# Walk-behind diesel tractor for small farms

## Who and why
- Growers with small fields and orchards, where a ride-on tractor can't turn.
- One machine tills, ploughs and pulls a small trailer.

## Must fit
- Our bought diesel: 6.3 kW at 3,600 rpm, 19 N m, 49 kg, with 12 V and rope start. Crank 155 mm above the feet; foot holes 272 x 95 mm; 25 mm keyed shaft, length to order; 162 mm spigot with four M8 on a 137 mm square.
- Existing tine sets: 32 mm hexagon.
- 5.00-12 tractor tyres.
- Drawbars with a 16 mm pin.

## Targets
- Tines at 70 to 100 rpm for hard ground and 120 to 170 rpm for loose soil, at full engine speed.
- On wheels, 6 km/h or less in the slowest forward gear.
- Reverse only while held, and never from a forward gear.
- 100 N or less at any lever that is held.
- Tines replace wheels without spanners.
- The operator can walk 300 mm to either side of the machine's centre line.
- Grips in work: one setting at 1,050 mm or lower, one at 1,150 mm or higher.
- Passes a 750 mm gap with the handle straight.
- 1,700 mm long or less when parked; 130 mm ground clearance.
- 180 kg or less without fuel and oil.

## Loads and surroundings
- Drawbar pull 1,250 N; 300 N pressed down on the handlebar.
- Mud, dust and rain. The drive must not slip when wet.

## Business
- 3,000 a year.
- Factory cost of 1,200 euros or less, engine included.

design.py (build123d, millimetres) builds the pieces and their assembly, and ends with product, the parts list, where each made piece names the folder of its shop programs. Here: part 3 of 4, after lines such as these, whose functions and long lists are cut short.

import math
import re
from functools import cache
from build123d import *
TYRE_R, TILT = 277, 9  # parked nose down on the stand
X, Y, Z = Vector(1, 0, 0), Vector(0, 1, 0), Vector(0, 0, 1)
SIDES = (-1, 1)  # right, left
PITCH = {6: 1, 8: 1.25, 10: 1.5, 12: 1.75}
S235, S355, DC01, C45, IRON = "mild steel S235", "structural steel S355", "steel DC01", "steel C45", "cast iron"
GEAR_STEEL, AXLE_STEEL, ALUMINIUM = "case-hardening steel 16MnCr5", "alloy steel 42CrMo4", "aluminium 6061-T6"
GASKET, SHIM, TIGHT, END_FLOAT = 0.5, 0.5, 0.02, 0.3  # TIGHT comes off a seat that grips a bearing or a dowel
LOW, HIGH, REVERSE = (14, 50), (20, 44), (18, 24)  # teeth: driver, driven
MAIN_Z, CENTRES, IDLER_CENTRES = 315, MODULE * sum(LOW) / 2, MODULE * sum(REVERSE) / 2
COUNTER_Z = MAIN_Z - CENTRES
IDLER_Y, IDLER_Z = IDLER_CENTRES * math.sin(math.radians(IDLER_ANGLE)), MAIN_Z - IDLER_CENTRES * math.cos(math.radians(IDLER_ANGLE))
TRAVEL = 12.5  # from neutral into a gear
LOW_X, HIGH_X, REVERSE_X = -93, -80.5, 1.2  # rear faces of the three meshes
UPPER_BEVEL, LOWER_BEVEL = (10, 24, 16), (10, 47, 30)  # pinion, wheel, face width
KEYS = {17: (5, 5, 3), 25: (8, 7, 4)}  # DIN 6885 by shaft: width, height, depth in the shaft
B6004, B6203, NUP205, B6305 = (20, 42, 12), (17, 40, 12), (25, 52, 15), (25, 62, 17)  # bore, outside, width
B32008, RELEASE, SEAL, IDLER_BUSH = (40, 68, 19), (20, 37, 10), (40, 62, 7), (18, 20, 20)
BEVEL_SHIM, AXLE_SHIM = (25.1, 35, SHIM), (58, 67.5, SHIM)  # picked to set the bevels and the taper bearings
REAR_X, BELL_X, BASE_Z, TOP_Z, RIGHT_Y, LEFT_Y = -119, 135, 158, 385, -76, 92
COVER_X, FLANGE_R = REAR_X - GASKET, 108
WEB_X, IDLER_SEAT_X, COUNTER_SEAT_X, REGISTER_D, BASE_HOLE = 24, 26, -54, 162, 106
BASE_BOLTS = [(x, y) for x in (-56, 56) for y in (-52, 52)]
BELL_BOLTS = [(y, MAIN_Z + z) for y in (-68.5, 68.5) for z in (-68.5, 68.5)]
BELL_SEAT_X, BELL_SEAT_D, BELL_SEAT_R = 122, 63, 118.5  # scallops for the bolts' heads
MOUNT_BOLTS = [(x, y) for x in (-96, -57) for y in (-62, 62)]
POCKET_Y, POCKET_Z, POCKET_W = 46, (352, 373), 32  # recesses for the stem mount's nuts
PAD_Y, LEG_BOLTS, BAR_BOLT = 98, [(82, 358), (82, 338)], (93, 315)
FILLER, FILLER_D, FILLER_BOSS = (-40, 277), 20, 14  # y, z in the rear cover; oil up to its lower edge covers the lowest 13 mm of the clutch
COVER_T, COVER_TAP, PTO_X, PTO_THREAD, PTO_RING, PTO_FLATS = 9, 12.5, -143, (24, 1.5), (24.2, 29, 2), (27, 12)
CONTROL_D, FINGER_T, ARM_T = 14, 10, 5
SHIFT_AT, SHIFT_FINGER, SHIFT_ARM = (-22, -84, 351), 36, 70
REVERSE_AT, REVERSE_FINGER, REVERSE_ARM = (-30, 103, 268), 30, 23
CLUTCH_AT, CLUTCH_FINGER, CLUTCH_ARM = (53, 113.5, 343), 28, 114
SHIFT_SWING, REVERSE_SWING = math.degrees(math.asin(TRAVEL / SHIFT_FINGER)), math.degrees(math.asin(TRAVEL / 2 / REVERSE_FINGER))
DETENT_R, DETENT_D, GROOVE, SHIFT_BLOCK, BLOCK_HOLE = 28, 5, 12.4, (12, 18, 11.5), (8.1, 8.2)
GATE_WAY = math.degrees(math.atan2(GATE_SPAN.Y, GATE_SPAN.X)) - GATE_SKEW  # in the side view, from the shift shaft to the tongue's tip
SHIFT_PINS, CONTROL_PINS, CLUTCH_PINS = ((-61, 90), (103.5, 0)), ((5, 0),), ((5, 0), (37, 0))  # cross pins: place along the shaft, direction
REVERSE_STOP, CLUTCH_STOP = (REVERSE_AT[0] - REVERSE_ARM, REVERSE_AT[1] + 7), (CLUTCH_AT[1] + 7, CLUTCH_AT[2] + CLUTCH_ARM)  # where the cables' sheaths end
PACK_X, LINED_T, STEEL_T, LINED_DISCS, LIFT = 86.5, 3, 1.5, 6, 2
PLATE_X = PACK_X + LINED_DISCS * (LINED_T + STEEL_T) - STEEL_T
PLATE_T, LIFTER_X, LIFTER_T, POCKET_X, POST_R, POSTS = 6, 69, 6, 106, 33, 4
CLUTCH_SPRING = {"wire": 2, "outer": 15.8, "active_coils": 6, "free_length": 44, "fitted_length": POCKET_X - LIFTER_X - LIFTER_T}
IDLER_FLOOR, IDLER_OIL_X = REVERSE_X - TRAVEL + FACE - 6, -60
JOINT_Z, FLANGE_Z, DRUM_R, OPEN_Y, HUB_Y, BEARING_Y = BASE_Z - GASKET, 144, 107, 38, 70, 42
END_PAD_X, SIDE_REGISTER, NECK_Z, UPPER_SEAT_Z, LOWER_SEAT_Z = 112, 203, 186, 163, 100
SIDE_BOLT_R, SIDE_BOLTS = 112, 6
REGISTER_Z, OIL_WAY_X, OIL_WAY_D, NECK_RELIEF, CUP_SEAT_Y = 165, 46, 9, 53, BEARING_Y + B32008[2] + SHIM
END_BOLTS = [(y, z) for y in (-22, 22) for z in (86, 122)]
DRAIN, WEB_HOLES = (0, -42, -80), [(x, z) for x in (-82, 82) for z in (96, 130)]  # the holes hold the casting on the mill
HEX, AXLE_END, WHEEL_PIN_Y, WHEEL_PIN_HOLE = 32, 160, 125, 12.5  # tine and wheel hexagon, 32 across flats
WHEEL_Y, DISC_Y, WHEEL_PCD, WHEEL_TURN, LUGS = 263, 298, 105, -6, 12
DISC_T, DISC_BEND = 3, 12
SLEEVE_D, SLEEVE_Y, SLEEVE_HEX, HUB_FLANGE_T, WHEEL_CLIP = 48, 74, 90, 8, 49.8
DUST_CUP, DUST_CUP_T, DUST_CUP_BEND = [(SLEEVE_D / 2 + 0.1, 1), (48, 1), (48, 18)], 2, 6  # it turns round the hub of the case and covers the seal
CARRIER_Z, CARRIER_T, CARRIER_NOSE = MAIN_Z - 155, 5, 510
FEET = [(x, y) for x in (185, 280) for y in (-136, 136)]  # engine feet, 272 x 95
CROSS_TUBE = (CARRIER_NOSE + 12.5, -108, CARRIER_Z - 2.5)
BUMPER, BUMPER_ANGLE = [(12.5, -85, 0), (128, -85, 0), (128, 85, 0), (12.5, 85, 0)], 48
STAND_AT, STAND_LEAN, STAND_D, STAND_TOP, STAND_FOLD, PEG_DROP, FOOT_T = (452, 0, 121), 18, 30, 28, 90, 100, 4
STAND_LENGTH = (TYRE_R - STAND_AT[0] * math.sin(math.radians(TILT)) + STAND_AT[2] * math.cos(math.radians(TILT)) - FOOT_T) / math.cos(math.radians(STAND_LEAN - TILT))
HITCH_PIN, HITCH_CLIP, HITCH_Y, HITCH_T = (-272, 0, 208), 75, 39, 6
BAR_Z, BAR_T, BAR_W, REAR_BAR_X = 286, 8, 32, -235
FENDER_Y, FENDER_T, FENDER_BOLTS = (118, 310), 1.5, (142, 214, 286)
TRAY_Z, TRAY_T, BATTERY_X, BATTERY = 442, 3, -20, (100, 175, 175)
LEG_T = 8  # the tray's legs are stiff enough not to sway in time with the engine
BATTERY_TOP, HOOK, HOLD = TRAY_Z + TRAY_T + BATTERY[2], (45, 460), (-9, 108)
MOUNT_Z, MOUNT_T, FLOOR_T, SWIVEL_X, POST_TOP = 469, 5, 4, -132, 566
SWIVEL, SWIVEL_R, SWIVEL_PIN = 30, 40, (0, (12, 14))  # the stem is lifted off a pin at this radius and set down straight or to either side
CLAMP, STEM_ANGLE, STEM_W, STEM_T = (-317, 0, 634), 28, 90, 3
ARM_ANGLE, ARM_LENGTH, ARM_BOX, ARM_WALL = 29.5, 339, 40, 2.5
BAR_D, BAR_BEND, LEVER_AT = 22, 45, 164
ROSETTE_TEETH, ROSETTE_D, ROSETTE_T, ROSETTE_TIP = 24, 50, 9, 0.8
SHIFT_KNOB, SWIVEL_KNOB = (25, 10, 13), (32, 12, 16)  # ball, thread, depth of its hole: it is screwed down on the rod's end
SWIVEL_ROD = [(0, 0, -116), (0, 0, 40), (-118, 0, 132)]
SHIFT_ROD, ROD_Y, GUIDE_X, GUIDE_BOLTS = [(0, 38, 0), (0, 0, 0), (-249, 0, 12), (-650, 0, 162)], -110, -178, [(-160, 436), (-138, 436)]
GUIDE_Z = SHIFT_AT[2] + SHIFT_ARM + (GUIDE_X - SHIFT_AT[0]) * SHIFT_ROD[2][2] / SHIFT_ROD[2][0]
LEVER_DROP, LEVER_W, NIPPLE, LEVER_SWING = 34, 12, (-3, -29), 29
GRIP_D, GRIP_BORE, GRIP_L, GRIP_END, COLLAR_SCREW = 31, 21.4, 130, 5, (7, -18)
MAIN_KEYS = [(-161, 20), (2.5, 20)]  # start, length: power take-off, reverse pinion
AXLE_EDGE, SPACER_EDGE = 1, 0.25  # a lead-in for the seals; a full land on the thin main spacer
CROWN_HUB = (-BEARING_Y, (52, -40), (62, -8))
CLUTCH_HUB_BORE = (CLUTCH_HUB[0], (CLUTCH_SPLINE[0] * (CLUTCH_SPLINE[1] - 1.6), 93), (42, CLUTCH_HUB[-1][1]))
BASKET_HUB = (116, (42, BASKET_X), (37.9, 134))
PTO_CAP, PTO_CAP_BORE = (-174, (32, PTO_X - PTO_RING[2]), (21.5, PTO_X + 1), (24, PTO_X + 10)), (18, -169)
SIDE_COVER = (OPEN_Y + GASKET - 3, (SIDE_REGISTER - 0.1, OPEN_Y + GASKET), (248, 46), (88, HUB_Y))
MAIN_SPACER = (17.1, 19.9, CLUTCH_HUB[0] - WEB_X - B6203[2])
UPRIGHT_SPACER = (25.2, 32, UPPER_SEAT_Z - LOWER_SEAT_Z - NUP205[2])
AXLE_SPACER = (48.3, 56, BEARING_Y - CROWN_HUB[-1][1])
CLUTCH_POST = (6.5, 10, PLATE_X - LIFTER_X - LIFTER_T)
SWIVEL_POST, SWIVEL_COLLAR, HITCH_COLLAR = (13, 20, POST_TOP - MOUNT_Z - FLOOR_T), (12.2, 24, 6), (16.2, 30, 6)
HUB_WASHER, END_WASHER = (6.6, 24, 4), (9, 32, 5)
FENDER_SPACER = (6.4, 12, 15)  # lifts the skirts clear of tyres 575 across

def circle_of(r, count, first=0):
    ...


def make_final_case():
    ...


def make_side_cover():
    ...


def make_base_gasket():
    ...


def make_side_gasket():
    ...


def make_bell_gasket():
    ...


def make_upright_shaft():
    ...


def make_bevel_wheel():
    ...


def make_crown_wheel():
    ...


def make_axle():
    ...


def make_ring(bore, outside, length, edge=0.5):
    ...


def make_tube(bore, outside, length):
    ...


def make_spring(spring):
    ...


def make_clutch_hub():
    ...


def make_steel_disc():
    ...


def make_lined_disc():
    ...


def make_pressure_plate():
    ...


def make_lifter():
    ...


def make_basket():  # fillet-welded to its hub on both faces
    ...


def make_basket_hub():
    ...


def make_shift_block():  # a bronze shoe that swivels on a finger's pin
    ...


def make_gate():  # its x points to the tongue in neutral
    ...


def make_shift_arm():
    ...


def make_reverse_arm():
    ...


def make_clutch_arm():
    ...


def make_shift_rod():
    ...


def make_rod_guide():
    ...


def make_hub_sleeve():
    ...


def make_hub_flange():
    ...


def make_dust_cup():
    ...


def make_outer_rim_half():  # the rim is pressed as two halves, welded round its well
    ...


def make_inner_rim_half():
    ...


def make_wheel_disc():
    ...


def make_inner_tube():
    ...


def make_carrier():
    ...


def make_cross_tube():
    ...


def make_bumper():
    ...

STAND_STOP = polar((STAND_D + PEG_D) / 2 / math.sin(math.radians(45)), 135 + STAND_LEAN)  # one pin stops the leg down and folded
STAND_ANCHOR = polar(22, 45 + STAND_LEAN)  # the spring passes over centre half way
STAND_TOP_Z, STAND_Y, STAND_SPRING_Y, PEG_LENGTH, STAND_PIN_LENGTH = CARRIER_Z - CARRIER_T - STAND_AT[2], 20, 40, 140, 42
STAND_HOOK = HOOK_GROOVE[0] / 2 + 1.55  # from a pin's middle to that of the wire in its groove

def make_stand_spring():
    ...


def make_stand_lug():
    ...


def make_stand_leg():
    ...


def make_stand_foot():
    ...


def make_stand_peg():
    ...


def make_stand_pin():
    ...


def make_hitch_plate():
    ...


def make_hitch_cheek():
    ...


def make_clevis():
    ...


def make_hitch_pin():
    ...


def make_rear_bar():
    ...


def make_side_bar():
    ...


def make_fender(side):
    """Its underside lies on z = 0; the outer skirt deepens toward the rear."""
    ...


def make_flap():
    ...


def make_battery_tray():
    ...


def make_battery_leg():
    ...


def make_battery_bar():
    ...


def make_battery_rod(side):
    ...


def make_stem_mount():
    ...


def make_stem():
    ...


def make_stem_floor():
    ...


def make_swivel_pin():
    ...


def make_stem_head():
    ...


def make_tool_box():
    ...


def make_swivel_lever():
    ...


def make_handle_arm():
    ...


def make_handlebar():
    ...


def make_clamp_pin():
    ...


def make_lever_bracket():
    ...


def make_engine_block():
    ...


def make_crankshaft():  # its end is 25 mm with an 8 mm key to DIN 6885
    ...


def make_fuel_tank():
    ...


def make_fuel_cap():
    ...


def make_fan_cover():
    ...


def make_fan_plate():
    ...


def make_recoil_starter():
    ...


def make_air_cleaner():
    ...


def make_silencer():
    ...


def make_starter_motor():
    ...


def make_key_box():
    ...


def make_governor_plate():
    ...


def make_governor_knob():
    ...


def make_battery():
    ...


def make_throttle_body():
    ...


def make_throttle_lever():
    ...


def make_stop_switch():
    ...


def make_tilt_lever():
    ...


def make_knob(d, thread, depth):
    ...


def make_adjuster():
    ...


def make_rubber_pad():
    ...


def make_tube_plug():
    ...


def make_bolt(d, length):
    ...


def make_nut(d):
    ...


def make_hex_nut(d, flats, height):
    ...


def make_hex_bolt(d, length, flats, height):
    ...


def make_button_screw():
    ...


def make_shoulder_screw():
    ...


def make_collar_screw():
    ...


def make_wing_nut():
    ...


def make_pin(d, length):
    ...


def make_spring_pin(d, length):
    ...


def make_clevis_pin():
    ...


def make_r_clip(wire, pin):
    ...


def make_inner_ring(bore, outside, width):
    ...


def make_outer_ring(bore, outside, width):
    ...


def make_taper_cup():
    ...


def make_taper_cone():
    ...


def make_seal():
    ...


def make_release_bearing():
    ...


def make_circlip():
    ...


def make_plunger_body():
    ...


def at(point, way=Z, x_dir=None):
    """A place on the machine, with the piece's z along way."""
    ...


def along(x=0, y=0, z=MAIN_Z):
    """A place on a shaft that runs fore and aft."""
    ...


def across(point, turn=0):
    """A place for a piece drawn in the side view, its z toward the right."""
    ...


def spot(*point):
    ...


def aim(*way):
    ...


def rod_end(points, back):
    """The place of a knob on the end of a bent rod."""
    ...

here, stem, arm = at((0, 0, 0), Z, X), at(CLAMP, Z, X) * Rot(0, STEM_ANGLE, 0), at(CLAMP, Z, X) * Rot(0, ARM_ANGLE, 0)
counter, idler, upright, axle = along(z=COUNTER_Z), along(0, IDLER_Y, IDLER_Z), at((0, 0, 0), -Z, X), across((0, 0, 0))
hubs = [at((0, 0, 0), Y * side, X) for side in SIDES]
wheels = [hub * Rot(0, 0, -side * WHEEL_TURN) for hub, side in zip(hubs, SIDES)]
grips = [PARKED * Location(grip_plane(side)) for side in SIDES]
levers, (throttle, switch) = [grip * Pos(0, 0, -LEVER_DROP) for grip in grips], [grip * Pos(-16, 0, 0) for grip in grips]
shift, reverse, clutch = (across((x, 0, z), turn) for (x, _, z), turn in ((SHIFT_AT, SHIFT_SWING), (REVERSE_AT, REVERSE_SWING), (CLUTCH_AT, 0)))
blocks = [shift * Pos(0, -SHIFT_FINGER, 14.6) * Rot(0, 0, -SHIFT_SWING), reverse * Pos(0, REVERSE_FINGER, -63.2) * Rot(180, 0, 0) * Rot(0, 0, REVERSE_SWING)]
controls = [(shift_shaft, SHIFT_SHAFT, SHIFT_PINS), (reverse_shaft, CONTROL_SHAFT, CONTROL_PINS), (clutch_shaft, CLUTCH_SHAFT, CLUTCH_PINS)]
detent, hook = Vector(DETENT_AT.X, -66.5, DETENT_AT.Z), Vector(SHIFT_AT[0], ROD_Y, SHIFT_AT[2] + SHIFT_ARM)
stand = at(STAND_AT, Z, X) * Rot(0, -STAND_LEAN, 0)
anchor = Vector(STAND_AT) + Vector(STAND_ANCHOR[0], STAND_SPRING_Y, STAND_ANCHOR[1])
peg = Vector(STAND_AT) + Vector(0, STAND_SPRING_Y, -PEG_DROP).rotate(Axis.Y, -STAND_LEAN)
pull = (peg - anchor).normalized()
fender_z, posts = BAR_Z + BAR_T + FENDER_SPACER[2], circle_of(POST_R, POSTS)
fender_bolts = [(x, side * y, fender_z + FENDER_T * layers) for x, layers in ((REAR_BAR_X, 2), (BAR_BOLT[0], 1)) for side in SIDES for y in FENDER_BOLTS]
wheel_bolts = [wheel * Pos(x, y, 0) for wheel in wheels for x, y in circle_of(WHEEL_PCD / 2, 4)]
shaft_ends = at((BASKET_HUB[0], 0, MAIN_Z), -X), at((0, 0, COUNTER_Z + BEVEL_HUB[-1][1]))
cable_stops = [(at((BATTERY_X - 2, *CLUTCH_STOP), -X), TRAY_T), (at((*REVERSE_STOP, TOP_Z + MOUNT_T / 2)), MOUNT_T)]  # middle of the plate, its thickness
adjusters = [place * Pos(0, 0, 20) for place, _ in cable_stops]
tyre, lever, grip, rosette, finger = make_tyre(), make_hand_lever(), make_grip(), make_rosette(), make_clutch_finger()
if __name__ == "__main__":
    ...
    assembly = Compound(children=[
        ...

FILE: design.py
        *[clutch * Pos(0, 0, 16 - z) * finger for z, _ in CLUTCH_PINS],  # Clutch finger
        shift * Pos(0, 0, -SHIFT_PINS[1][0] - FINGER_T / 2) * Rot(0, 0, GATE_WAY) * make_gate(),  # Gate-1
        shift * Pos(0, -SHIFT_FINGER, 18) * make_pin(8, 50),  # Shift pin-1
        reverse * Pos(0, REVERSE_FINGER, -84.6) * make_pin(8, 18),  # Reverse pin-1
        *[place * make_shift_block() for place in blocks],  # Shift block
        *[place * Rot(0, 0, way) * Pos(-12, 0, z) * Rot(0, 90, 0) * make_spring_pin(4, 24) for place, _, pins in controls for z, way in pins],  # Finger pin
        across(Vector(SHIFT_AT) - Y * 0.5) * make_shift_arm(),  # Shift arm-1
        across(Vector(REVERSE_AT) + Y * (0.5 + ARM_T), 90 + REVERSE_SWING) * make_reverse_arm(),  # Reverse arm-1

        across(Vector(CLUTCH_AT) + Y * (0.5 + ARM_T)) * make_clutch_arm(),  # Clutch arm-1
        at(detent, Y) * make_plunger_body(),  # Detent body-1
        at(detent + Y * (0.5 - math.sqrt(3 ** 2 - (DETENT_D / 2) ** 2))) * Solid.make_sphere(3),  # Detent ball-1
        at(hook, Z, X) * make_shift_rod(),  # Shift rod-1
        at(hook, Z, X) * rod_end(SHIFT_ROD, SHIFT_KNOB[2]) * make_knob(*SHIFT_KNOB),  # Shift knob-1
        at((hook.X, SHIFT_AT[1], hook.Z), Y) * make_hex_nut(10, 16, 11.4),  # Rod nut-1
        here * make_rod_guide(),  # Rod guide-1
        *[at((x, -45, z), -Y) * make_bolt(6, 16) for x, z in GUIDE_BOLTS],  # Guide bolt
        *[at((x, -37, z), Y) * make_nut(6) for x, z in GUIDE_BOLTS],  # Guide nut
        along(WEB_X + B6203[2]) * make_ring(*MAIN_SPACER, SPACER_EDGE),  # Main spacer-1
        along(LIFTER_X - RELEASE[2]) * make_release_bearing(),  # Release bearing-1
        along(LIFTER_X) * make_lifter(),  # Lifter-1
        along() * make_clutch_hub(),  # Clutch hub-1

        *[along(LIFTER_X + LIFTER_T) * Pos(x, y) * make_ring(*CLUTCH_POST) for x, y in posts],  # Clutch post
        *[along(LIFTER_X + LIFTER_T) * Pos(x, y) * make_spring(CLUTCH_SPRING) for x, y in posts],  # Clutch spring
        *[along(PLATE_X + PLATE_T) * Pos(x, y) * make_hex_bolt(6, 50, 10, 4) for x, y in posts],  # Clutch bolt
        *[along(PACK_X + k * (LINED_T + STEEL_T)) * make_lined_disc() for k in range(LINED_DISCS)],  # Lined disc
        *[along(PACK_X + LINED_T + k * (LINED_T + STEEL_T)) * make_steel_disc() for k in range(LINED_DISCS - 1)],  # Steel disc
        along(PLATE_X) * make_pressure_plate(),  # Pressure plate-1
        along(CLUTCH_HUB_BORE[1][1]) * make_tube(*HUB_WASHER),  # Hub washer-1
        along(CLUTCH_HUB_BORE[1][1] + HUB_WASHER[2]) * make_hex_bolt(6, 16, 10, 4),  # Hub bolt-1
        along() * make_basket(),  # Basket-1
        along() * make_basket_hub(),  # Basket hub-1
        *[place * make_tube(*END_WASHER) for place in shaft_ends],  # End washer
        *[place * Pos(0, 0, END_WASHER[2]) * make_bolt(8, 20) for place in shaft_ends],  # End bolt
        here * make_final_case(),  # Final case-1
        at((0, 0, JOINT_Z), Z, X) * make_base_gasket(),  # Base gasket-1
        *[at((x, y, FLANGE_Z), -Z) * make_bolt(10, 30) for x, y in BASE_BOLTS],  # Base bolt
        hubs[1] * make_side_cover(),  # Side cover-1
        hubs[1] * Pos(0, 0, OPEN_Y) * make_side_gasket(),  # Side gasket-1
        *[at((x, SIDE_COVER[2][1], z), Y) * make_bolt(8, 20) for x, z in circle_of(SIDE_BOLT_R, SIDE_BOLTS)],  # Side bolt
        at(DRAIN, -Y) * make_tube(12.2, 16, 1.5),  # Drain ring-1
        at(Vector(DRAIN) - Y * 1.5, -Y) * make_bolt(12, 12),  # Drain plug-1
        upright * make_upright_shaft(),  # Upright shaft-1
        at((0, 0, LOWER_SEAT_Z + NUP205[2])) * make_ring(*UPRIGHT_SPACER),  # Upright spacer-1
        at((0, 0, UPPER_SEAT_Z)) * make_inner_ring(*B6305),  # Upper bearing inner-1
        at((0, 0, UPPER_SEAT_Z)) * make_outer_ring(*B6305),  # Upper bearing outer-1
        at((0, 0, UPPER_SEAT_Z + B6305[2] + 0.1)) * make_circlip(),  # Circlip-1
        at((0, 0, COUNTER_Z), Z, X) * make_bevel_wheel(),  # Bevel wheel-1
        axle * make_axle(),  # Axle-1
        axle * make_crown_wheel(),  # Crown wheel-1
        axle * Pos(0, 0, CROWN_HUB[-1][1]) * make_ring(*AXLE_SPACER),  # Axle spacer-1
        *[at((0, side * (BEARING_Y + B32008[2]), 0), Y * -side) * make_taper_cone() for side in SIDES],  # Axle bearing cone
        *[at((0, side * (BEARING_Y + B32008[2]), 0), Y * -side) * make_taper_cup() for side in SIDES],  # Axle bearing cup
        *[at((0, side * CUP_SEAT_Y, 0), Y * -side) * make_tube(*AXLE_SHIM) for side in SIDES],  # Axle shim
        *[at((0, side * HUB_Y, 0), Y * -side) * make_seal() for side in SIDES],  # Axle seal
        *[hub * make_hub_sleeve() for hub in hubs],  # Hub sleeve
        *[hub * Pos(0, 0, SLEEVE_Y + DUST_CUP_T) * Rot(180, 0, 0) * make_dust_cup() for hub in hubs],  # Dust cup
        *[wheel * Pos(0, 0, DISC_Y - HUB_FLANGE_T) * make_hub_flange() for wheel in wheels],  # Hub flange
        *[at((SLEEVE_D / 2, side * WHEEL_PIN_Y, 0), X, Z) * make_clevis_pin() for side in SIDES],  # Wheel pin
        *[at((SLEEVE_D / 2 - WHEEL_CLIP, side * WHEEL_PIN_Y, 0), X, Y * -side) * make_r_clip(3.2, 12) for side in SIDES],  # Wheel clip
        *[wheel * Pos(0, 0, WHEEL_Y) * make_outer_rim_half() for wheel in wheels],  # Outer rim half
        *[wheel * Pos(0, 0, WHEEL_Y) * Rot(180, 0, 0) * make_inner_rim_half() for wheel in wheels],  # Inner rim half
        *[wheel * Pos(0, 0, DISC_Y) * Rot(180, 0, 0) * make_wheel_disc() for wheel in wheels],  # Wheel disc
        *[across((0, side * WHEEL_Y, 0), -4) * tyre for side in SIDES],  # Tyre
        *[wheel * Pos(0, 0, WHEEL_Y) * Rot(180, 0, 0) * make_inner_tube() for wheel in wheels],  # Inner tube
        *[place * Pos(0, 0, DISC_Y - HUB_FLANGE_T) * Rot(180, 0, 0) * make_bolt(10, 30) for place in wheel_bolts],  # Wheel bolt
        *[place * Pos(0, 0, DISC_Y + DISC_T) * make_nut(10) for place in wheel_bolts],  # Wheel nut
        here * make_engine_block(),  # Engine-1
        along() * make_crankshaft(),  # Crankshaft-1
        here * make_fuel_tank(),  # Fuel tank-1
        at((232, -140, 616)) * make_fuel_cap(),  # Fuel cap-1
        here * make_fan_plate(),  # Fan plate-1
        here * make_fan_cover(),  # Fan cover-1
        along() * make_recoil_starter(),  # Recoil starter-1
        at((460, -30, 415), Z, X) * make_air_cleaner(),  # Air cleaner-1
        here * make_silencer(),  # Silencer-1
        here * make_starter_motor(),  # Starter motor-1
        here * make_key_box(),  # Key box-1
        here * make_governor_plate(),  # Governor plate-1
        at((236, -160, 266), -Y) * make_governor_knob(),  # Governor knob-1
        at((BELL_X, 0, MAIN_Z), X, Y) * make_bell_gasket(),  # Bell gasket-1
        *[at((BELL_SEAT_X, y, z), -X) * make_bolt(8, 30) for y, z in BELL_BOLTS],  # Bell bolt
        here * make_carrier(),  # Carrier-1
        *[at((END_PAD_X + CARRIER_T, y, z), X) * make_bolt(10, 20) for y, z in END_BOLTS],  # Carrier bolt
        *[at((x, y, CARRIER_Z - CARRIER_T), -Z) * make_bolt(10, 35) for x, y in FEET],  # Engine bolt
        *[at((x, y, CARRIER_Z + 16)) * make_nut(10) for x, y in FEET],  # Engine nut
        at(CROSS_TUBE, Y) * make_cross_tube(),  # Cross tube-1
        *[at((CROSS_TUBE[0], -side * CROSS_TUBE[1], CROSS_TUBE[2]), Y * side) * make_tube_plug() for side in SIDES],  # Tube plug
        at((CROSS_TUBE[0], 0, CROSS_TUBE[2]), Z, X) * Rot(0, -BUMPER_ANGLE, 0) * make_bumper(),  # Bumper-1
        *[across(Vector(STAND_AT) + Y * y) * make_stand_lug() for y in (4 - STAND_Y, STAND_Y)],  # Stand lug
        *[at(Vector(STAND_AT) + Vector(x, y, z), Y) * make_stand_pin() for (x, z), y in ((STAND_STOP, -21), (STAND_ANCHOR, STAND_Y - 4))],  # Stand pin
        stand * make_stand_leg(),  # Stand leg-1
        stand * Pos(0, 0, -STAND_LENGTH) * Rot(0, STAND_LEAN - TILT, 0) * Pos(0, 0, -FOOT_T) * make_stand_foot(),  # Stand foot-1
        at(peg + Y * 10, -Y) * make_stand_peg(),  # Stand peg-1
        at(anchor - pull * STAND_HOOK, pull, Y.cross(pull)) * make_stand_spring(),  # Stand spring-1
        at(Vector(STAND_AT) + Y * STAND_Y, Y) * make_shoulder_screw(),  # Stand bolt-1
        at(Vector(STAND_AT) - Y * STAND_Y, -Y) * make_hex_nut(8, 13, 9.2),  # Stand nut-1
        at((-END_PAD_X, 0, 0), -X, -Y) * make_hitch_plate(),  # Hitch plate-1
        *[across((0, y, 0)) * make_hitch_cheek() for y in (-HITCH_Y, HITCH_Y + HITCH_T)],  # Hitch cheek
        *[at((-END_PAD_X - HITCH_T, y, z), -X) * make_bolt(10, 20) for y, z in END_BOLTS],  # Hitch bolt
        here * make_clevis(),  # Clevis-1
        at(HITCH_PIN, Z, X) * make_hitch_pin(),  # Hitch pin-1
        at(HITCH_PIN) * make_ring(*HITCH_COLLAR),  # Hitch collar-1
        at(Vector(HITCH_PIN) - Z * HITCH_CLIP, Z, X) * make_r_clip(3.2, 16),  # Hitch clip-1
        at((REAR_BAR_X, 0, BAR_Z), Z, X) * make_rear_bar(),  # Rear bar-1
        *[at((BAR_BOLT[0], 0, 0), Z, X * side) * make_side_bar() for side in SIDES],  # Side bar
        *[at((BAR_BOLT[0], side * (PAD_Y + BAR_T), BAR_BOLT[1]), Y * side) * make_bolt(8, 20) for side in SIDES],  # Bar bolt
        at((0, 0, fender_z), Z, X) * make_fender(-1),  # Right fender-1
        at((0, 0, fender_z), Z, X) * make_fender(1),  # Left fender-1
        *[at((REAR_BAR_X, side * FENDER_BOLTS[1], fender_z + FENDER_T), Z, X) * make_flap() for side in SIDES],  # Flap
        *[at((x, y, BAR_Z + BAR_T)) * make_tube(*FENDER_SPACER) for x, y, _ in fender_bolts],  # Fender spacer
        *[at((x, y, BAR_Z), -Z) * make_bolt(6, 35) for x, y, _ in fender_bolts],  # Fender bolt
        *[at(point) * make_nut(6) for point in fender_bolts],  # Fender nut
        here * make_battery_tray(),  # Battery tray-1
        *[across((0, y, 0)) * make_battery_leg() for y in (-PAD_Y, PAD_Y + LEG_T)],  # Battery leg
        *[at((x, side * (PAD_Y + LEG_T), z), Y * side) * make_bolt(8, 20) for side in SIDES for x, z in LEG_BOLTS],  # Leg bolt
        at((BATTERY_X, 0, TRAY_Z + TRAY_T), Z, X) * make_battery(),  # Battery-1
        *[at((15, side * (PAD_Y - TRAY_T), HOOK[1] + 2), Y * side) * make_rubber_pad() for side in SIDES],  # Battery pad
        here * make_battery_bar(),  # Battery bar-1
        here * make_battery_rod(-1),  # Right battery rod-1
        here * make_battery_rod(1),  # Left battery rod-1
        *[at((HOLD[0], side * HOLD[1], BATTERY_TOP + 3), Z, X) * make_wing_nut() for side in SIDES],  # Wing nut
        here * make_stem_mount(),  # Stem mount-1
        *[at((x, y, TOP_Z + MOUNT_T)) * make_bolt(8, 30) for x, y in MOUNT_BOLTS],  # Mount bolt
        *[at((x, y, POCKET_Z[1]), -Z) * make_nut(8) for x, y in MOUNT_BOLTS],  # Mount nut
        at((SWIVEL_X, 0, MOUNT_Z - MOUNT_T), -Z) * make_hex_nut(12, 19, 10),  # Swivel nut-1
        at((SWIVEL_X - SWIVEL_R, 0, MOUNT_Z + FLOOR_T), -Z) * make_swivel_pin(),  # Swivel pin-1
        stem * make_stem(),  # Stem-1
        here * make_stem_floor(),  # Stem floor-1
        stem * make_stem_head(),  # Stem head-1
        stem * make_tool_box(),  # Tool box-1
        at((SWIVEL_X, 0, POST_TOP), -Z) * make_tube(*SWIVEL_POST),  # Swivel post-1
        at((SWIVEL_X, 0, POST_TOP), Z, X) * make_swivel_lever(),  # Swivel lever-1
        at((SWIVEL_X, 0, POST_TOP)) * make_ring(*SWIVEL_COLLAR),  # Swivel collar-1
        at((SWIVEL_X, 0, POST_TOP), Z, X) * rod_end(SWIVEL_ROD, SWIVEL_KNOB[2]) * make_knob(*SWIVEL_KNOB),  # Swivel knob-1
        *[at(Vector(CLAMP) - Y * (ARM_BOX / 2 + y), Y * way, X) * Rot(0, 0, turn) * rosette for y, way, turn in ((2 * ROSETTE_T, 1, 0), (0, -1, 180 / ROSETTE_TEETH))],  # Rosette
        arm * make_handle_arm(),  # Handle arm-1
        arm * Location(Plane((0, 0, 0), x_dir=Z, z_dir=Y)) * make_clamp_pin(),  # Clamp pin-1
        arm * Pos(0, 0, -ARM_BOX / 2) * make_spring_pin(5, ARM_BOX),  # Arm pin-1
        across(Vector(CLAMP) - Y * (STEM_W / 2 - STEM_T), 167) * make_tilt_lever(),  # Tilt lever-1
        here * make_handlebar(),  # Handlebar-1
        *[place * Pos(-LEVER_AT - GRIP_END, 0, 0) * Rot(0, 90, 0) * grip for place in grips],  # Grip
        *[place * make_lever_bracket() for place in grips],  # Lever bracket
        *[place * lever for place in levers],  # Hand lever
        *[place * Rot(-90 * side, 0, 0) * Pos(0, 0, LEVER_W / 2 + 2.3) * make_button_screw() for place, side in zip(levers, SIDES)],  # Lever screw
        *[place * Rot(90 * side, 0, 0) * Pos(0, 0, LEVER_W / 2 + 2.3) * make_hex_nut(6, 10, 7) for place, side in zip(levers, SIDES)],  # Lever nut
        throttle * make_throttle_body(),  # Throttle body-1

        throttle * make_throttle_lever(),  # Throttle lever-1
        switch * make_stop_switch(),  # Stop switch-1
        *[place * Pos(0, side * COLLAR_SCREW[0], COLLAR_SCREW[1]) * Rot(-90 * side, 0, 0) * make_collar_screw() for place, side in zip((throttle, switch), SIDES)],  # Collar screw
        *[place * make_adjuster() for place in adjusters],  # Cable adjuster
        *[place * Rot(turn, 0, 0) * Pos(0, 0, t / 2) * make_hex_nut(6, 10, 5.2) for place, t in cable_stops for turn in (0, 180)],  # Adjuster nut
    ])

    FORE, AFT, LEFT, RIGHT, UP, DOWN = (aim(*way) for way in (X, -X, Y, -Y, Z, -Z))
    RED, DARK, BLACK, GREY, PALE, ZINC, BRIGHT = "#d81a10 paint", "#2b2d33 paint", "#1b1b1d paint", "#4a4f4c paint", "#c9ced1 paint", "zinc steel", "bright steel"
    ENGINE = "air-cooled diesel engine 418 cc, 6.3 kW at 3600 rpm, short keyed shaft end 25 x 17 for a direct clutch, with tank, air cleaner, silencer, rope and 12 V starter, fused key switch and stop solenoid"
    DETENT = "spring ball detent screw M10 x 19, 40 N, closed, with locking and sealing patch"

    def copies(names):
        """Copies from a list such as "Axle, Wheel nut 1-4, Tyre 2"."""
        found = [re.fullmatch(r"(.+?)(?: (\d+)(?:-(\d+))?)?", name).groups() for name in names.split(", ")]
        return [f"{name}-{k}" for name, first, last in found for k in range(int(first or 1), int(last or first or 1) + 1)]

    def made(material, finish, names, **more):
        return {name: {"folder": name.lower().replace(" ", "_"), "material": material, "finish": finish, **more} for name in names.split(", ")}

    def bought(what, grams, finish=ZINC, material="steel", **more):
        return {"bought": what, "material": material, "finish": finish, "grams": grams, **more}

    def bearing(what, rings):
        return {name: bought(what, grams, BRIGHT, "bearing steel 100Cr6") for name, grams in rings.items()}

    def standard(what, names):
        return {name: {"bought": what} for name in names.split(", ")}

    def thread(male, d, start, end, pitch=None):
        return [{"male": male, "d": d, "pitch": pitch or PITCH[d], "from": [0, 0, start], "to": [0, 0, end]}]

    def collar_thread(side):
        return [{"male": False, "d": 5, "pitch": 0.8, "from": [0, -side, COLLAR_SCREW[1]], "to": [0, -side * COLLAR_SCREW[0], COLLAR_SCREW[1]]}]

    def bolts(d, length, names, locking=False):
        what = f"serrated hex flange bolt M{d} x {length}, class 8.8, zinc plated, DIN 6921" + ", with thread-locking patch" * locking
        return {name: bought(what, round(make_bolt(d, length).volume / 127), material="steel, class 8.8", threads=thread(True, d, -2 * PITCH[d], -length))
                for name in names.split(", ")}

    def nuts(d, names):
        what = f"serrated flange nut M{d}, class 8, zinc plated, DIN 6923"
        return {name: bought(what, round(make_nut(d).volume / 127), material="steel, class 8", threads=thread(False, d, 0, d)) for name in names.split(", ")}

    def joins(how, piece, others):
        return [[other, *copies(piece), how] for other in copies(others)]

    def pairs(how, first, second):
        return [[a, b, how] for a, b in zip(copies(first), copies(second))]

    def joint(name, kind, on, point, axis, limits=None, **more):
        return {"name": name, "type": kind, "on": on, "moves": name, "at": point, "axis": axis, **({"range": limits} if limits else {}), **more}

    def stop(name, value, between):
        return {"joint": name, "at": value, "between": copies(between)}

    def couple(follows, drive, ratio, between, **more):
        return {"follows": follows, "drive": drive, "ratio": ratio, "between": copies(between), **more}

    def on(place, *point):
        return tuple((place * Pos(*point)).position)

    def way_on(place, *way):
        return tuple((place * Pos(*way)).position - place.position)

    def put(names, way=None, travel=40, **more):
        return {"put": [names] if names[0] == "@" else copies(names), **({"from": way, "travel": travel} if way else {}), **more}

    def put_by(names, *moves):
        return put(names, path=[aim(*move) for move in moves])

    def group(name, *steps):
        return {"group": name, "steps": list(steps)}

    def cable(d, *points, finish="black rubber"):
        return {"d": d, "finish": finish, "through": [[body, on(place, *point), way_on(place, *way)] for body, place, point, way in points]}

    def bowden(*points):
        return [cable(1.8, *points, finish="bright steel"), cable(5, *points[1:-1])]

    def beside_arm(z):
        return [*[("bar", arm, (x, ARM_BOX / 2 + 4, z), X) for x in (-290, -90)], ("bar", arm, (0, 20 - z / 2, 38), X * 2 + Z)]

    def lever_steps(k, unit):
        place, side = levers[k - 1], SIDES[k - 1]
        down, out, back, rear = (way_on(place, *way) for way in (-Z, Y * side, Y * -side, -X))
        return [put(f"Lever bracket {k}", down), put(unit, rear, 200), put(f"Collar screw {k}", out), put(f"Grip {k}", rear, 140),
                put(f"Hand lever {k}", down, 80), put(f"Lever screw {k}", out), put(f"Lever nut {k}", back)]

    def adjuster_steps(k, out, back):
        return [group(f"adjuster {k}", put(f"Cable adjuster {k}"), put(f"Adjuster nut {2 * k - 1}", back)), put(f"@adjuster {k}", out), put(f"Adjuster nut {2 * k}", back)]

    def wheel_steps(k, out, back):
        n = f"{4 * k - 3}-{4 * k}"
        bolts_in = [put(f"Wheel bolt {j}", path=[tuple(Vector(back) * 40), way_on(wheels[k - 1], x, y, 0)]) for j, (x, y) in enumerate(circle_of(40, 4), 4 * k - 3)]
        return [group(f"hub {k}", put(f"Hub sleeve {k}"), put(f"Dust cup {k}", back), put(f"Hub flange {k}", out), *bolts_in), put(f"@hub {k}", out, 100),
                put(f"Wheel pin {k}", FORE, 70), put(f"Wheel clip {k}", out),
                group(f"wheel {k}", put(f"Outer rim half {k}"), put(f"Inner rim half {k}", back), put(f"Wheel disc {k}", out, 60),
                      put(f"Inner tube {k}", out, 130), put(f"Tyre {k}", out, 130)),
                put(f"@wheel {k}", out, 120), put(f"Wheel nut {n}", out)]

    neutral, fork_swing = {"shift": SHIFT_SWING}, math.degrees(math.asin(LIFT / CLUTCH_FINGER))
    reverse_eye = Vector(REVERSE_AT) + Vector(-REVERSE_ARM, 7, 0).rotate(Axis.Y, -REVERSE_SWING)
    product = {
        "name": "Walk-behind diesel tiller",
        "yearly": 3000,
        "pieces": {
            **made(IRON, DARK, "Gear case, Final case, Side cover"),
            **made(IRON, DARK, "Rear cover", threads=[{"male": False, "d": PTO_THREAD[0], "pitch": PTO_THREAD[1], "from": [0, MAIN_Z, 13], "to": [0, MAIN_Z, COVER_X - PTO_X]}]),
            **made("free-cutting steel 11SMnPb30", ZINC, "PTO cap", threads=thread(True, PTO_THREAD[0], PTO_CAP[2][1], PTO_CAP[3][1], PTO_THREAD[1])),
            **made("card", "card", "Rear gasket, Base gasket, Side gasket, Bell gasket"),
            **made(GEAR_STEEL, BRIGHT, "Main shaft, Sliding gear, Reverse pinion, Countershaft, Low wheel, High wheel, Idler, Idler shaft, "
                                       "Upright shaft, Bevel wheel, Crown wheel"),
            **made(AXLE_STEEL, BRIGHT, "Axle"),
            **made(C45, BRIGHT, "Clutch hub, Steel disc, Pressure plate, Shift finger, Reverse finger, Clutch finger"), **made("phosphor bronze", "bronze", "Shift block"),
            **made(S235, BRIGHT, "Main spacer, Upright spacer, Axle spacer, Lifter, Clutch post, Basket hub"), **made(S355, BRIGHT, "Basket"),
            **made("spring steel", BRIGHT, "Idler spring, Clutch spring"),
            **made("spring steel", ZINC, "Stand spring"),
            **made(S235, ZINC, "Shift arm, Reverse arm, Gate, Clutch arm, Rod guide, Swivel collar, Hitch pin, Hitch collar"),
            **made(S355, ZINC, "Shift shaft, Control shaft, Clutch shaft, Swivel lever"),
            **made(C45, ZINC, "Clamp pin, Shift rod, Right battery rod, Left battery rod"),
            **made(S235, GREY, "Stand foot"), **made(S355, GREY, "Stand leg, Stand peg"),
            **made(S235, BLACK, "Hub sleeve, Hub flange, Carrier, Cross tube, Bumper, Stand lug, Hitch plate, Hitch cheek, Clevis, Side bar, "
                                "Battery tray, Battery leg, Battery bar"),
            **made(S355, BLACK, "Stand pin, Rear bar"),
            **made(S235, RED, "Right fender, Left fender, Flap, Stem, Tool box, Swivel post, Rosette, Handle arm, Lever bracket"),
            **made(S355, RED, "Stem mount, Swivel pin, Stem floor, Stem head, Handlebar"),
            **made(DC01, PALE, "Outer rim half, Inner rim half, Wheel disc"), **made(DC01, BLACK, "Dust cup"),
            **made(ALUMINIUM, BLACK, "Hand lever"),
            **made("rubber", "black rubber", "Grip"),
            **{name: bought(ENGINE, grams, finish, material) for name, grams, finish, material in (
                ("Fuel tank", 2500, RED, "steel"), ("Fuel cap", 60, "black plastic", "PA6"), ("Fan plate", 900, DARK, "steel"),
                ("Fan cover", 1300, "#b9a55c paint", "steel"), ("Recoil starter", 1100, BLACK, "steel"), ("Air cleaner", 1200, BLACK, "steel"),
                ("Silencer", 2600, BLACK, "steel"), ("Key box", 300, BLACK, "steel"),
                ("Starter motor", 3200, BLACK, "steel"), ("Governor plate", 250, ZINC, "steel"), ("Governor knob", 20, "#f08a12 plastic", "PA6"))},
            "Engine": bought(ENGINE, 34400, "aluminium", "aluminium", threads=[
                {"male": False, "d": 8, "pitch": PITCH[8], "from": [BELL_X + GASKET, y, z], "to": [BELL_X + GASKET + 20, y, z]} for y, z in BELL_BOLTS]),
            "Crankshaft": bought(ENGINE, 1150, BRIGHT, threads=thread(False, 8, BASKET_HUB[0] + 1, BASKET_HUB[0] + 23)),
            "Battery": bought("lead-acid starter battery YB16CL-B, 12 V 19 Ah, 175 x 100 x 175", 6200, "black plastic", "PP"),
            **standard("FOOT 20x8", "Battery pad"),
            "Tyre": bought("tube-type tractor tyre 5.00-12, 4 ply", 5400, "black rubber", "rubber"),
            "Inner tube": bought("butyl inner tube 5.00-12 with valve TR13", 600, "black rubber", "rubber", flexible=True),
            "Lined disc": bought("wet clutch friction disc 120 x 96 x 3, 6 lugs", 45, "#5b4632 paint"),
            **standard("BEARING 6203", "Main bearing inner, Main bearing outer"),
            **standard("BEARING 6004", "Counter bearing inner, Counter bearing outer"),
            **bearing("cylindrical roller bearing NUP205, 25 x 52 x 15", {"Pinion bearing inner": 40, "Pinion bearing outer": 100}),
            **bearing("deep groove ball bearing 6305, 25 x 62 x 17", {"Upper bearing inner": 70, "Upper bearing outer": 160}),
            **bearing("taper roller bearing 32008, 40 x 68 x 19", {"Axle bearing cone": 181, "Axle bearing cup": 89}),
            **bearing("shrouded thrust ball bearing for clutch release, 20 x 37 x 10, not separable", {"Release bearing": 48}),
            "Idler bush": bought("wrapped composite bush 18 x 20 x 20", 9, "bronze", "steel, lined with bronze and PTFE"),
            "Bevel shim": bought("shim ring DIN 988 25 x 35 x 0.5, picked from 0.1 to 1", 2, BRIGHT),
            "Counter shim": bought("shim ring DIN 988 30 x 42 x 0.5, picked from 0.1 to 1", 3, BRIGHT),
            "Axle shim": bought("bearing shim 58 x 67.5 x 0.5, picked from 0.1 to 1", 4, BRIGHT),
            "Axle seal": bought("rotary shaft seal 40 x 62 x 7, type AS, nbr", 22, "black rubber", "rubber NBR"),
            "Circlip": bought("bore circlip DIN 472 62 x 2, groove 65 x 2.15", 11, "blackened steel", "spring steel", flexible=True),
            **standard("ORING 11x2", "O-ring"), **standard("ISO2338 8x16", "Cover dowel"),
            **{name: bought(f"hardened dowel pin 8 m6 x {length}, steel, ISO 8734", grams, "ground steel", "hardened steel, 60 HRC")
               for name, length, grams in (("Shift pin", 50, 20), ("Reverse pin", 18, 7))},
            "Pinion key": bought("round-ended parallel key {} x {} x {}".format(*KEYS[17][:2], MAIN_KEYS[1][1]), 4, BRIGHT, C45),
            "Finger pin": bought("roll pin 4 x 24", 2, "blackened steel", "spring steel"),
            "Arm pin": bought("roll pin 5 x 40", 4, "blackened steel", "spring steel"),
            "Detent body": bought(DETENT, 7, "blackened steel", threads=thread(True, 10, 0, -19)),
            "Detent ball": bought(DETENT, 1, BRIGHT),
            "Idler washer": bought("shim ring DIN 988 18 x 25 x 1", 2, BRIGHT),
            "Hub washer": bought("heavy washer 6.6 x 24 x 4, hardened", 13, material=C45),
            "End washer": bought("shaft end washer 9 x 32 x 5, hardened", 29, material=C45),
            "Fender spacer": bought("steel spacer sleeve 6.4 x 12 x 15, zinc plated", 10),
            "PTO ring": bought("flat sealing ring DIN 7603 24 x 29 x 2, copper, for M24", 4, "copper", "copper"),
            "Filler ring": bought("flat sealing ring DIN 7603 20 x 24 x 1.5, copper, for M20", 1, "copper", "copper"),
            **{name: bought("flat sealing ring DIN 7603 12 x 16 x 1.5, copper, for M12", 1, "copper", "copper") for name in ("Drain ring", "Breather ring")},
            "Filler plug": bought("oil filler and level plug DIN910 M20x1.5, steel, hexagon head 19", 60, threads=thread(True, FILLER_D, -1.5, -14, 1.5)),
            "Breather plug": bought("breather plug M12x1.5, steel, hexagon head 13", 20, threads=thread(True, 12, -1.5, -12, 1.5)),
            "Drain plug": bought("screw plug DIN910 M12x1.5, steel, hexagon head 13", 22, threads=thread(True, 12, -1.5, -12, 1.5)),
            **bolts(6, 16, "Guide bolt"), **bolts(6, 35, "Fender bolt"), **bolts(8, 20, "Leg bolt, Cover bolt, Side bolt, Bar bolt"),
            **bolts(8, 20, "End bolt", True), **bolts(8, 30, "Mount bolt, Bell bolt"), **bolts(10, 20, "Carrier bolt, Hitch bolt"),
            **bolts(10, 30, "Base bolt, Wheel bolt"), **bolts(10, 35, "Engine bolt"),
            **{name: bought(f"hexagon bolt ISO 4017 M6 x {length}, class 8.8, with thread-locking patch", grams, material="steel, class 8.8", threads=thread(True, 6, 0, -length))
               for name, length, grams in (("Hub bolt", 16, 6), ("Clutch bolt", 50, 14))},
            **nuts(6, "Fender nut, Guide nut"), **nuts(8, "Mount nut"), **nuts(10, "Wheel nut, Engine nut"),
            **standard("ISO7040 M8", "Stand nut"), **standard("ISO7040 M10", "Rod nut"), **standard("ISO4032 M6", "Adjuster nut"),
            "Cable adjuster": bought("hollow cable adjuster screw M6 x 30 for a 5 mm sheath", 7, threads=thread(True, 6, 0, -30)),
            "Wing nut": bought("wing nut M6 with nylon insert", 7, threads=thread(False, 6, 0, 7.8)),
            "Tube plug": bought("tube end plug or cap, plug for tube dia. 25 x 1-2.5", 3, "black plastic", "polyethylene"),
            "Stand bolt": bought("hexagon socket shoulder screw ISO 7379, 10 x 40, thread M8", 38, threads=thread(True, 8, -2 * STAND_Y - 1, -2 * STAND_Y - 13)),
            **standard("ISO7380 M6x25", "Lever screw"), **standard("ISO7040 M6", "Lever nut"), **standard("ISO7045 M5x16", "Collar screw"),
            "Swivel nut": bought("hexagon weld nut DIN 929 M12", 14, RED, threads=thread(False, 12, 0, 10)),
            "Wheel pin": bought("clevis pin 12 x 55, zinc-plated", 58),
            **{name: bought("R-clip 3.2 mm for 12 to 16 mm pins, zinc-plated", 10, material="spring steel", flexible=True) for name in ("Wheel clip", "Hitch clip")},
            "Shift knob": bought("steel ball knob 25 mm, M10, with thread-locking patch", 52, "chrome", threads=thread(False, SHIFT_KNOB[1], 0, SHIFT_KNOB[2])),
            "Swivel knob": bought("steel ball knob 32 mm, M12, with thread-locking patch", 110, "chrome", threads=thread(False, SWIVEL_KNOB[1], 0, SWIVEL_KNOB[2])),
            "Tilt lever": bought("tapped clamping lever M12, lever 108 mm, steel", 220, "chrome", threads=thread(False, 12, 0, 24)),
            "Throttle body": bought("friction throttle lever for a 22 mm bar", 40, "black plastic", "PA6-GF30", threads=collar_thread(-1)),
            "Throttle lever": bought("friction throttle lever for a 22 mm bar", 30),
            "Stop switch": bought("handlebar stop switch 12 V 5 A for a 22 mm bar", 70, "black plastic", "PA6-GF30", threads=collar_thread(1)),
        },
        "bodies": {name: copies(names) for name, names in {
            "frame": "Gear case",
            "crank": "Crankshaft, Basket, Basket hub, Lined disc 2-6, End washer 1, End bolt 1",
            "main": "Main shaft, Reverse pinion, Pinion key, Main bearing inner 1-2, Main spacer, Clutch hub, Lined disc 1, Steel disc 1-5, "
                    "Hub washer, Hub bolt, Clutch spring 1-4",
            "release": "Pressure plate, Lifter, Clutch post 1-4, Clutch bolt 1-4, Release bearing",
            "cluster": "Sliding gear",
            "counter": "Countershaft, Low wheel, High wheel, Bevel shim 1, Counter bearing inner, Pinion bearing inner 1",
            "upright": "Upright shaft, Upright spacer, Pinion bearing inner 2, Upper bearing inner, Bevel shim 2-3, Bevel wheel, End washer 2, End bolt 2",
            "axle": "Axle, Crown wheel, Axle spacer, Axle bearing cone 1-2, Hub sleeve 1-2, Dust cup 1-2, Hub flange 1-2, Outer rim half 1-2, Inner rim half 1-2, "
                    "Wheel disc 1-2, Tyre 1-2, Inner tube 1-2, Wheel bolt 1-8, Wheel nut 1-8",
            "right pin": "Wheel pin 1, Wheel clip 1",
            "left pin": "Wheel pin 2, Wheel clip 2",
            "hitch pin": "Hitch pin, Hitch collar, Hitch clip",
            "idler": "Idler, Idler bush 1-2, Idler washer",
            "shift": "Shift shaft, O-ring 1-2, Shift finger, Shift pin, Gate, Finger pin 1-2, Shift arm",
            "shift block": "Shift block 1",
            "rod": "Shift rod, Shift knob, Rod nut",
            "detent": "Detent ball",
            "reverse": "Control shaft, O-ring 3, Reverse finger, Reverse pin, Finger pin 3, Reverse arm",
            "reverse block": "Shift block 2",
            "fork": "Clutch shaft, O-ring 4, Clutch finger 1-2, Finger pin 4-5, Clutch arm",
            "stand": "Stand leg, Stand foot, Stand peg",
            "swivel lever": "Swivel lever, Swivel collar, Swivel knob",
            "stem": "Stem, Stem floor, Stem head, Tool box, Swivel post, Rosette 1",
            "bar": "Handle arm, Rosette 2, Clamp pin, Arm pin, Handlebar, Grip 1-2, Lever bracket 1-2, Lever screw 1-2, Lever nut 1-2, "
                   "Throttle body, Stop switch, Collar screw 1-2",
            "tilt lever": "Tilt lever",
            "reverse lever": "Hand lever 1",
            "clutch lever": "Hand lever 2",
            "throttle": "Throttle lever"}.items()},
        "joins": [
            *joins("press", "Gear case", "Cover dowel 1-2, Idler shaft, Pinion bearing outer 1"), *joins("press", "Idler", "Idler bush 1-2"),
            *joins("press", "Final case", "Axle bearing cup 1, Axle seal 1"),
            *joins("press", "Side cover", "Axle bearing cup 2, Axle seal 2"),
            *joins("press", "Main shaft", "Main bearing inner 1-2, Reverse pinion"),
            *joins("press", "Countershaft", "Counter bearing inner, Pinion bearing inner 1"),
            *joins("press", "Upright shaft", "Pinion bearing inner 2, Upper bearing inner"),
            *joins("press", "Axle", "Axle bearing cone 1-2"),
            *pairs("press", "Shift pin, Reverse pin, Finger pin 1-5, Arm pin",
                   "Shift finger, Reverse finger, Shift finger, Gate, Reverse finger, Clutch finger 1-2, Handle arm"), *joins("press", "Cross tube", "Tube plug 1-2"),
            # a tyre's beads are levered over the flanges and held on both rim halves by its air
            *pairs("press", "Grip 1-2, Tyre 1-2", "Handlebar, Handlebar, Outer rim half 1-2"),
            *pairs("snap", "Circlip, Wheel clip 1-2, Hitch clip", "Final case, Wheel pin 1-2, Hitch pin"),
            *joins("clamp", "Handlebar", "Throttle body, Stop switch"), *joins("glue", "Battery tray", "Battery pad 1-2"),
            *pairs("weld", "Basket, Shift arm, Reverse arm, Clutch arm", "Basket hub, Shift shaft, Control shaft, Clutch shaft"), *pairs("weld", "Dust cup 1-2", "Hub sleeve 1-2"),
            *pairs("weld", "Hub flange 1-2, Inner rim half 1-2, Wheel disc 1-2", "Hub sleeve 1-2, Outer rim half 1-2, Outer rim half 1-2"),
            *joins("weld", "Carrier", "Cross tube, Stand lug 1-2"), *joins("weld", "Cross tube", "Bumper"),
            *pairs("weld", "Stand pin 1-2, Stand pin 1", "Stand lug 1-2, Stand lug 2"), *joins("weld", "Stand leg", "Stand foot, Stand peg"),
            *[join for k in (1, 2) for join in joins("weld", f"Hitch cheek {k}", "Hitch plate, Clevis, Rear bar")], *joins("weld", "Hitch pin", "Hitch collar"),
            *joins("weld", "Battery tray", "Battery leg 1-2"), *joins("weld", "Stem mount", "Swivel nut, Swivel pin"), *joins("weld", "Swivel lever", "Swivel collar"),
            *joins("weld", "Stem", "Stem floor, Stem head, Tool box, Swivel post"), *joins("weld", "Stem head", "Rosette 1"),
            *joins("weld", "Handle arm", "Rosette 2, Handlebar"), *joins("weld", "Handlebar", "Lever bracket 1-2")],
        "joints": [
            joint("crank", "hinge", "frame", spot(BELL_X, 0, MAIN_Z), AFT),
            joint("main", "hinge", "frame", spot(WEB_X, 0, MAIN_Z), AFT),
            joint("release", "slide", "main", spot(LIFTER_X, 0, MAIN_Z), FORE, [0, LIFT]),
            joint("cluster", "slide", "main", spot(LOW_X, 0, MAIN_Z), AFT, [0, 2 * TRAVEL]),
            joint("counter", "hinge", "frame", spot(COUNTER_SEAT_X, 0, COUNTER_Z), FORE),
            joint("upright", "hinge", "frame", spot(0, 0, UPPER_SEAT_Z), DOWN),
            joint("axle", "hinge", "frame", spot(0, 0, 0), LEFT),
            *[joint(name, "hinge", "axle", spot(0, side * WHEEL_PIN_Y, 0), FORE, slack=True) for name, side in zip(("right pin", "left pin"), SIDES)],
            joint("hitch pin", "hinge", "frame", spot(*HITCH_PIN), UP, slack=True),
            # the idler also spins on its shaft, once it is slid into mesh
            joint("idler", "slide", "frame", spot(LOW_X, IDLER_Y, IDLER_Z), FORE, [0, TRAVEL]),
            joint("shift", "hinge", "frame", spot(*SHIFT_AT), LEFT, [0, 2 * SHIFT_SWING], holds_by=copies("Detent ball, Shift finger")),
            joint("rod", "hinge", "shift", spot(*hook), LEFT),
            joint("detent", "slide", "frame", spot(*detent), RIGHT, [0, 2]),
            joint("reverse", "hinge", "frame", spot(*REVERSE_AT), LEFT, [0, 2 * REVERSE_SWING]),
            joint("shift block", "hinge", "shift", on(blocks[0], 0, 0, 0), RIGHT, [0, 2 * SHIFT_SWING]),
            joint("reverse block", "hinge", "reverse", on(blocks[1], 0, 0, 0), RIGHT, [0, 2 * REVERSE_SWING]),
            joint("fork", "hinge", "frame", spot(*CLUTCH_AT), RIGHT, [0, fork_swing]),
            # only the nose is lifted, by pressing the handlebar down, and the wheels stay on the ground
            joint("stand", "hinge", "frame", spot(*STAND_AT), LEFT, [0, STAND_FOLD], lifted=True),
            # both clamping levers can be unscrewed further; their ranges are what frees the pin and the teeth
            joint("swivel lever", "screw", "frame", spot(SWIVEL_X, 0, POST_TOP), UP, [0, 1080], pitch=PITCH[12]),
            # the stem is lifted by hand and drops back on its pin in one of three places; the bar locks every 15 degrees
            joint("stem", "turn-slide", "frame", spot(SWIVEL_X, 0, MOUNT_Z), UP, {"slide": [0, 5.2], "turn": [-SWIVEL, SWIVEL]}, after={"swivel lever": 1080, "stem.slide": 5.2},
                  holds_by=copies("Stem floor, Swivel pin")),
            joint("bar", "turn-slide", "stem", spot(*CLAMP), LEFT, {"slide": [0, 2.6], "turn": [-15, 45]}, after={"tilt lever": 540, "bar.slide": 2.6},
                  holds_by=copies("Rosette 1-2")),
            joint("tilt lever", "screw", "bar", spot(*CLAMP), RIGHT, [0, 540], pitch=PITCH[12]),
            # the gate frees reverse in neutral only; the adjusters set where each lever ends
            joint("reverse lever", "hinge", "bar", on(levers[0], 0, 0, 0), way_on(levers[0], 0, 1, 0), [0, LEVER_SWING], after=neutral),
            joint("clutch lever", "hinge", "bar", on(levers[1], 0, 0, 0), way_on(levers[1], 0, 1, 0), [0, LEVER_SWING]),
            joint("throttle", "hinge", "bar", on(throttle, 0, 0, 0), way_on(throttle, 0, 0, 1), [0, 70], holds_by=copies("Throttle lever, Throttle body"))],
        "stops": [stop("release", LIFT, "Lifter, Clutch hub"), stop("idler", 0, "Idler, Idler shaft"), stop("stand", 0, "Stand leg, Stand pin"),
                  stop("stand", STAND_FOLD, "Stand leg, Stand pin"), stop("stem.slide", 0, "Stem floor, Stem mount"), stop("reverse lever", 0, "Hand lever 1, Lever bracket 1"),
                  stop("clutch lever", 0, "Hand lever 2, Lever bracket 2")],

        # the rod slides and rocks in a round hole of the guide
        "loops": [{"between": ["rod", "frame"], "type": "slot", "at": spot(GUIDE_X, ROD_Y, GUIDE_Z), "axis": LEFT, "along": aim(*(Vector(SHIFT_ROD[2]).normalized()))}],
        "couples": [
            couple("main", "crank", 1, "Lined disc, Basket"),
            # the collars keep both blocks upright
            couple("shift block", "shift", 1, "Shift block 1, Sliding gear"), couple("reverse block", "reverse", 1, "Shift block 2, Idler"),
            couple("cluster", "shift block", TRAVEL / SHIFT_SWING, "Sliding gear, Shift block 1"),
            couple("counter", "main", LOW[0] / LOW[1], "Low wheel, Sliding gear"),
            couple("upright", "counter", UPPER_BEVEL[0] / UPPER_BEVEL[1], "Bevel wheel, Countershaft"),
            couple("axle", "upright", LOWER_BEVEL[0] / LOWER_BEVEL[1], "Crown wheel, Upright shaft"),
            {"follows": "fork", "drive": "clutch lever", "ratio": fork_swing / LEVER_SWING, "cable": True},
            {"follows": "reverse", "drive": "reverse lever", "ratio": 2 * REVERSE_SWING / LEVER_SWING, "cable": True}],
        "followers": [{"joint": "idler", "between": copies("Idler, Shift block 2"), "toward": -1},
                      {"joint": "release", "between": copies("Release bearing, Clutch finger"), "toward": -1},
                      {"joint": "detent", "between": copies("Detent ball, Shift finger"), "toward": -1}],

        "springs": [*[{"copy": f"Clutch spring-{k}", "from": ["release", on(along(LIFTER_X + LIFTER_T), x, y, 0)], "to": ["main", on(along(POCKET_X), x, y, 0)]}
                      for k, (x, y) in enumerate(posts, 1)],
                    {"copy": "Idler spring-1", "from": ["idler", on(idler, 0, 0, IDLER_FLOOR + 1)], "to": ["frame", on(idler, 0, 0, IDLER_SEAT_X)]},
                    {"copy": "Stand spring-1", "from": ["frame", spot(*(anchor - pull * STAND_HOOK))], "to": ["stand", spot(*(peg + pull * STAND_HOOK))]}],
        "cables": [
            *bowden(("clutch lever", levers[1], (NIPPLE[0], 0, NIPPLE[1]), X), ("bar", levers[1], (35, 0, NIPPLE[1]), X), ("bar", arm, (-342, 62, -32), X - Y),
                    *beside_arm(-12), ("frame", here, (-115, CLUTCH_STOP[0], 560), -Z),
                    ("frame", adjusters[0], (0, 0, 2), -Z), ("fork", here, (CLUTCH_AT[0], *CLUTCH_STOP), X)),
            *bowden(("reverse lever", levers[0], (NIPPLE[0], 0, NIPPLE[1]), X), ("bar", levers[0], (35, 0, NIPPLE[1]), X), ("bar", arm, (-335, 12, -32), X + Y),
                    *beside_arm(-5),
                    ("frame", here, (-90, 80, 610), X - Z * 2), ("frame", adjusters[1], (0, 0, 2), -Z), ("reverse", here, reverse_eye, -Z)),
            cable(5, ("bar", throttle, (16, 0, 17), X), ("bar", arm, (-335, 12, 30), X + Y), *beside_arm(9), ("frame", here, (-10, -125, 660), X),
                  ("frame", here, (85, -140, 480), -Z), ("frame", here, (166, -166, 300), X)),
            # two cores from the stop switch to the key box, which feeds the engine's stop solenoid
            cable(4, ("bar", switch, (44, -26, -8), X), ("bar", arm, (-420, 170, -35), X - Y), ("bar", arm, (-340, 45, -24), X - Y), *beside_arm(2),
                  ("frame", here, (20, 40, 690), X), ("frame", here, (150, 30, 590), -Z), ("frame", here, (146, 45, 460), -Z),
                  ("frame", here, (146, 150, 350), -Z), ("frame", here, (185, 150, 260), X)),
            *[cable(4, ("frame", here, (185, 162, 270 + side * 8), -X), ("frame", here, (168, 172 + side * 10, 340), Z), ("frame", here, (203, 172 + side * 10, 400), X))
              for side in SIDES],
            *[cable(8, ("frame", here, (BATTERY_X + 80, side * 60, BATTERY_TOP + 11), X * 4 + Y + Z), ("frame", here, (120, 60 + side * 25, 520), -Z),
                    ("frame", here, (125, 130 + side * 10, 420), X + Y - Z), ("frame", here, *end), finish=finish)
              for side, end, finish in ((-1, ((173, 143, 365), X - Z), "black rubber"), (1, ((203, 182, 400), X), "red plastic"))]],
        # weldments are coated before they take other pieces
        "order": [
            put("Final case"), put("Axle shim 1", LEFT, 130), put("Axle bearing cup 1", LEFT, 130),
            group("upright", put("Upright shaft"), put("Bevel shim 2", UP, 120), put("Pinion bearing inner 2, Pinion bearing outer 2", UP, 120), put("Upright spacer", UP, 110),
                  put("Upper bearing inner, Upper bearing outer", UP, 60)),
            put("@upright", UP, 130), put("Circlip", UP), put("Bevel shim 3", UP), put("Bevel wheel", UP), put("End washer 2", UP), put("End bolt 2", UP),
            put("Base gasket", UP, 80),
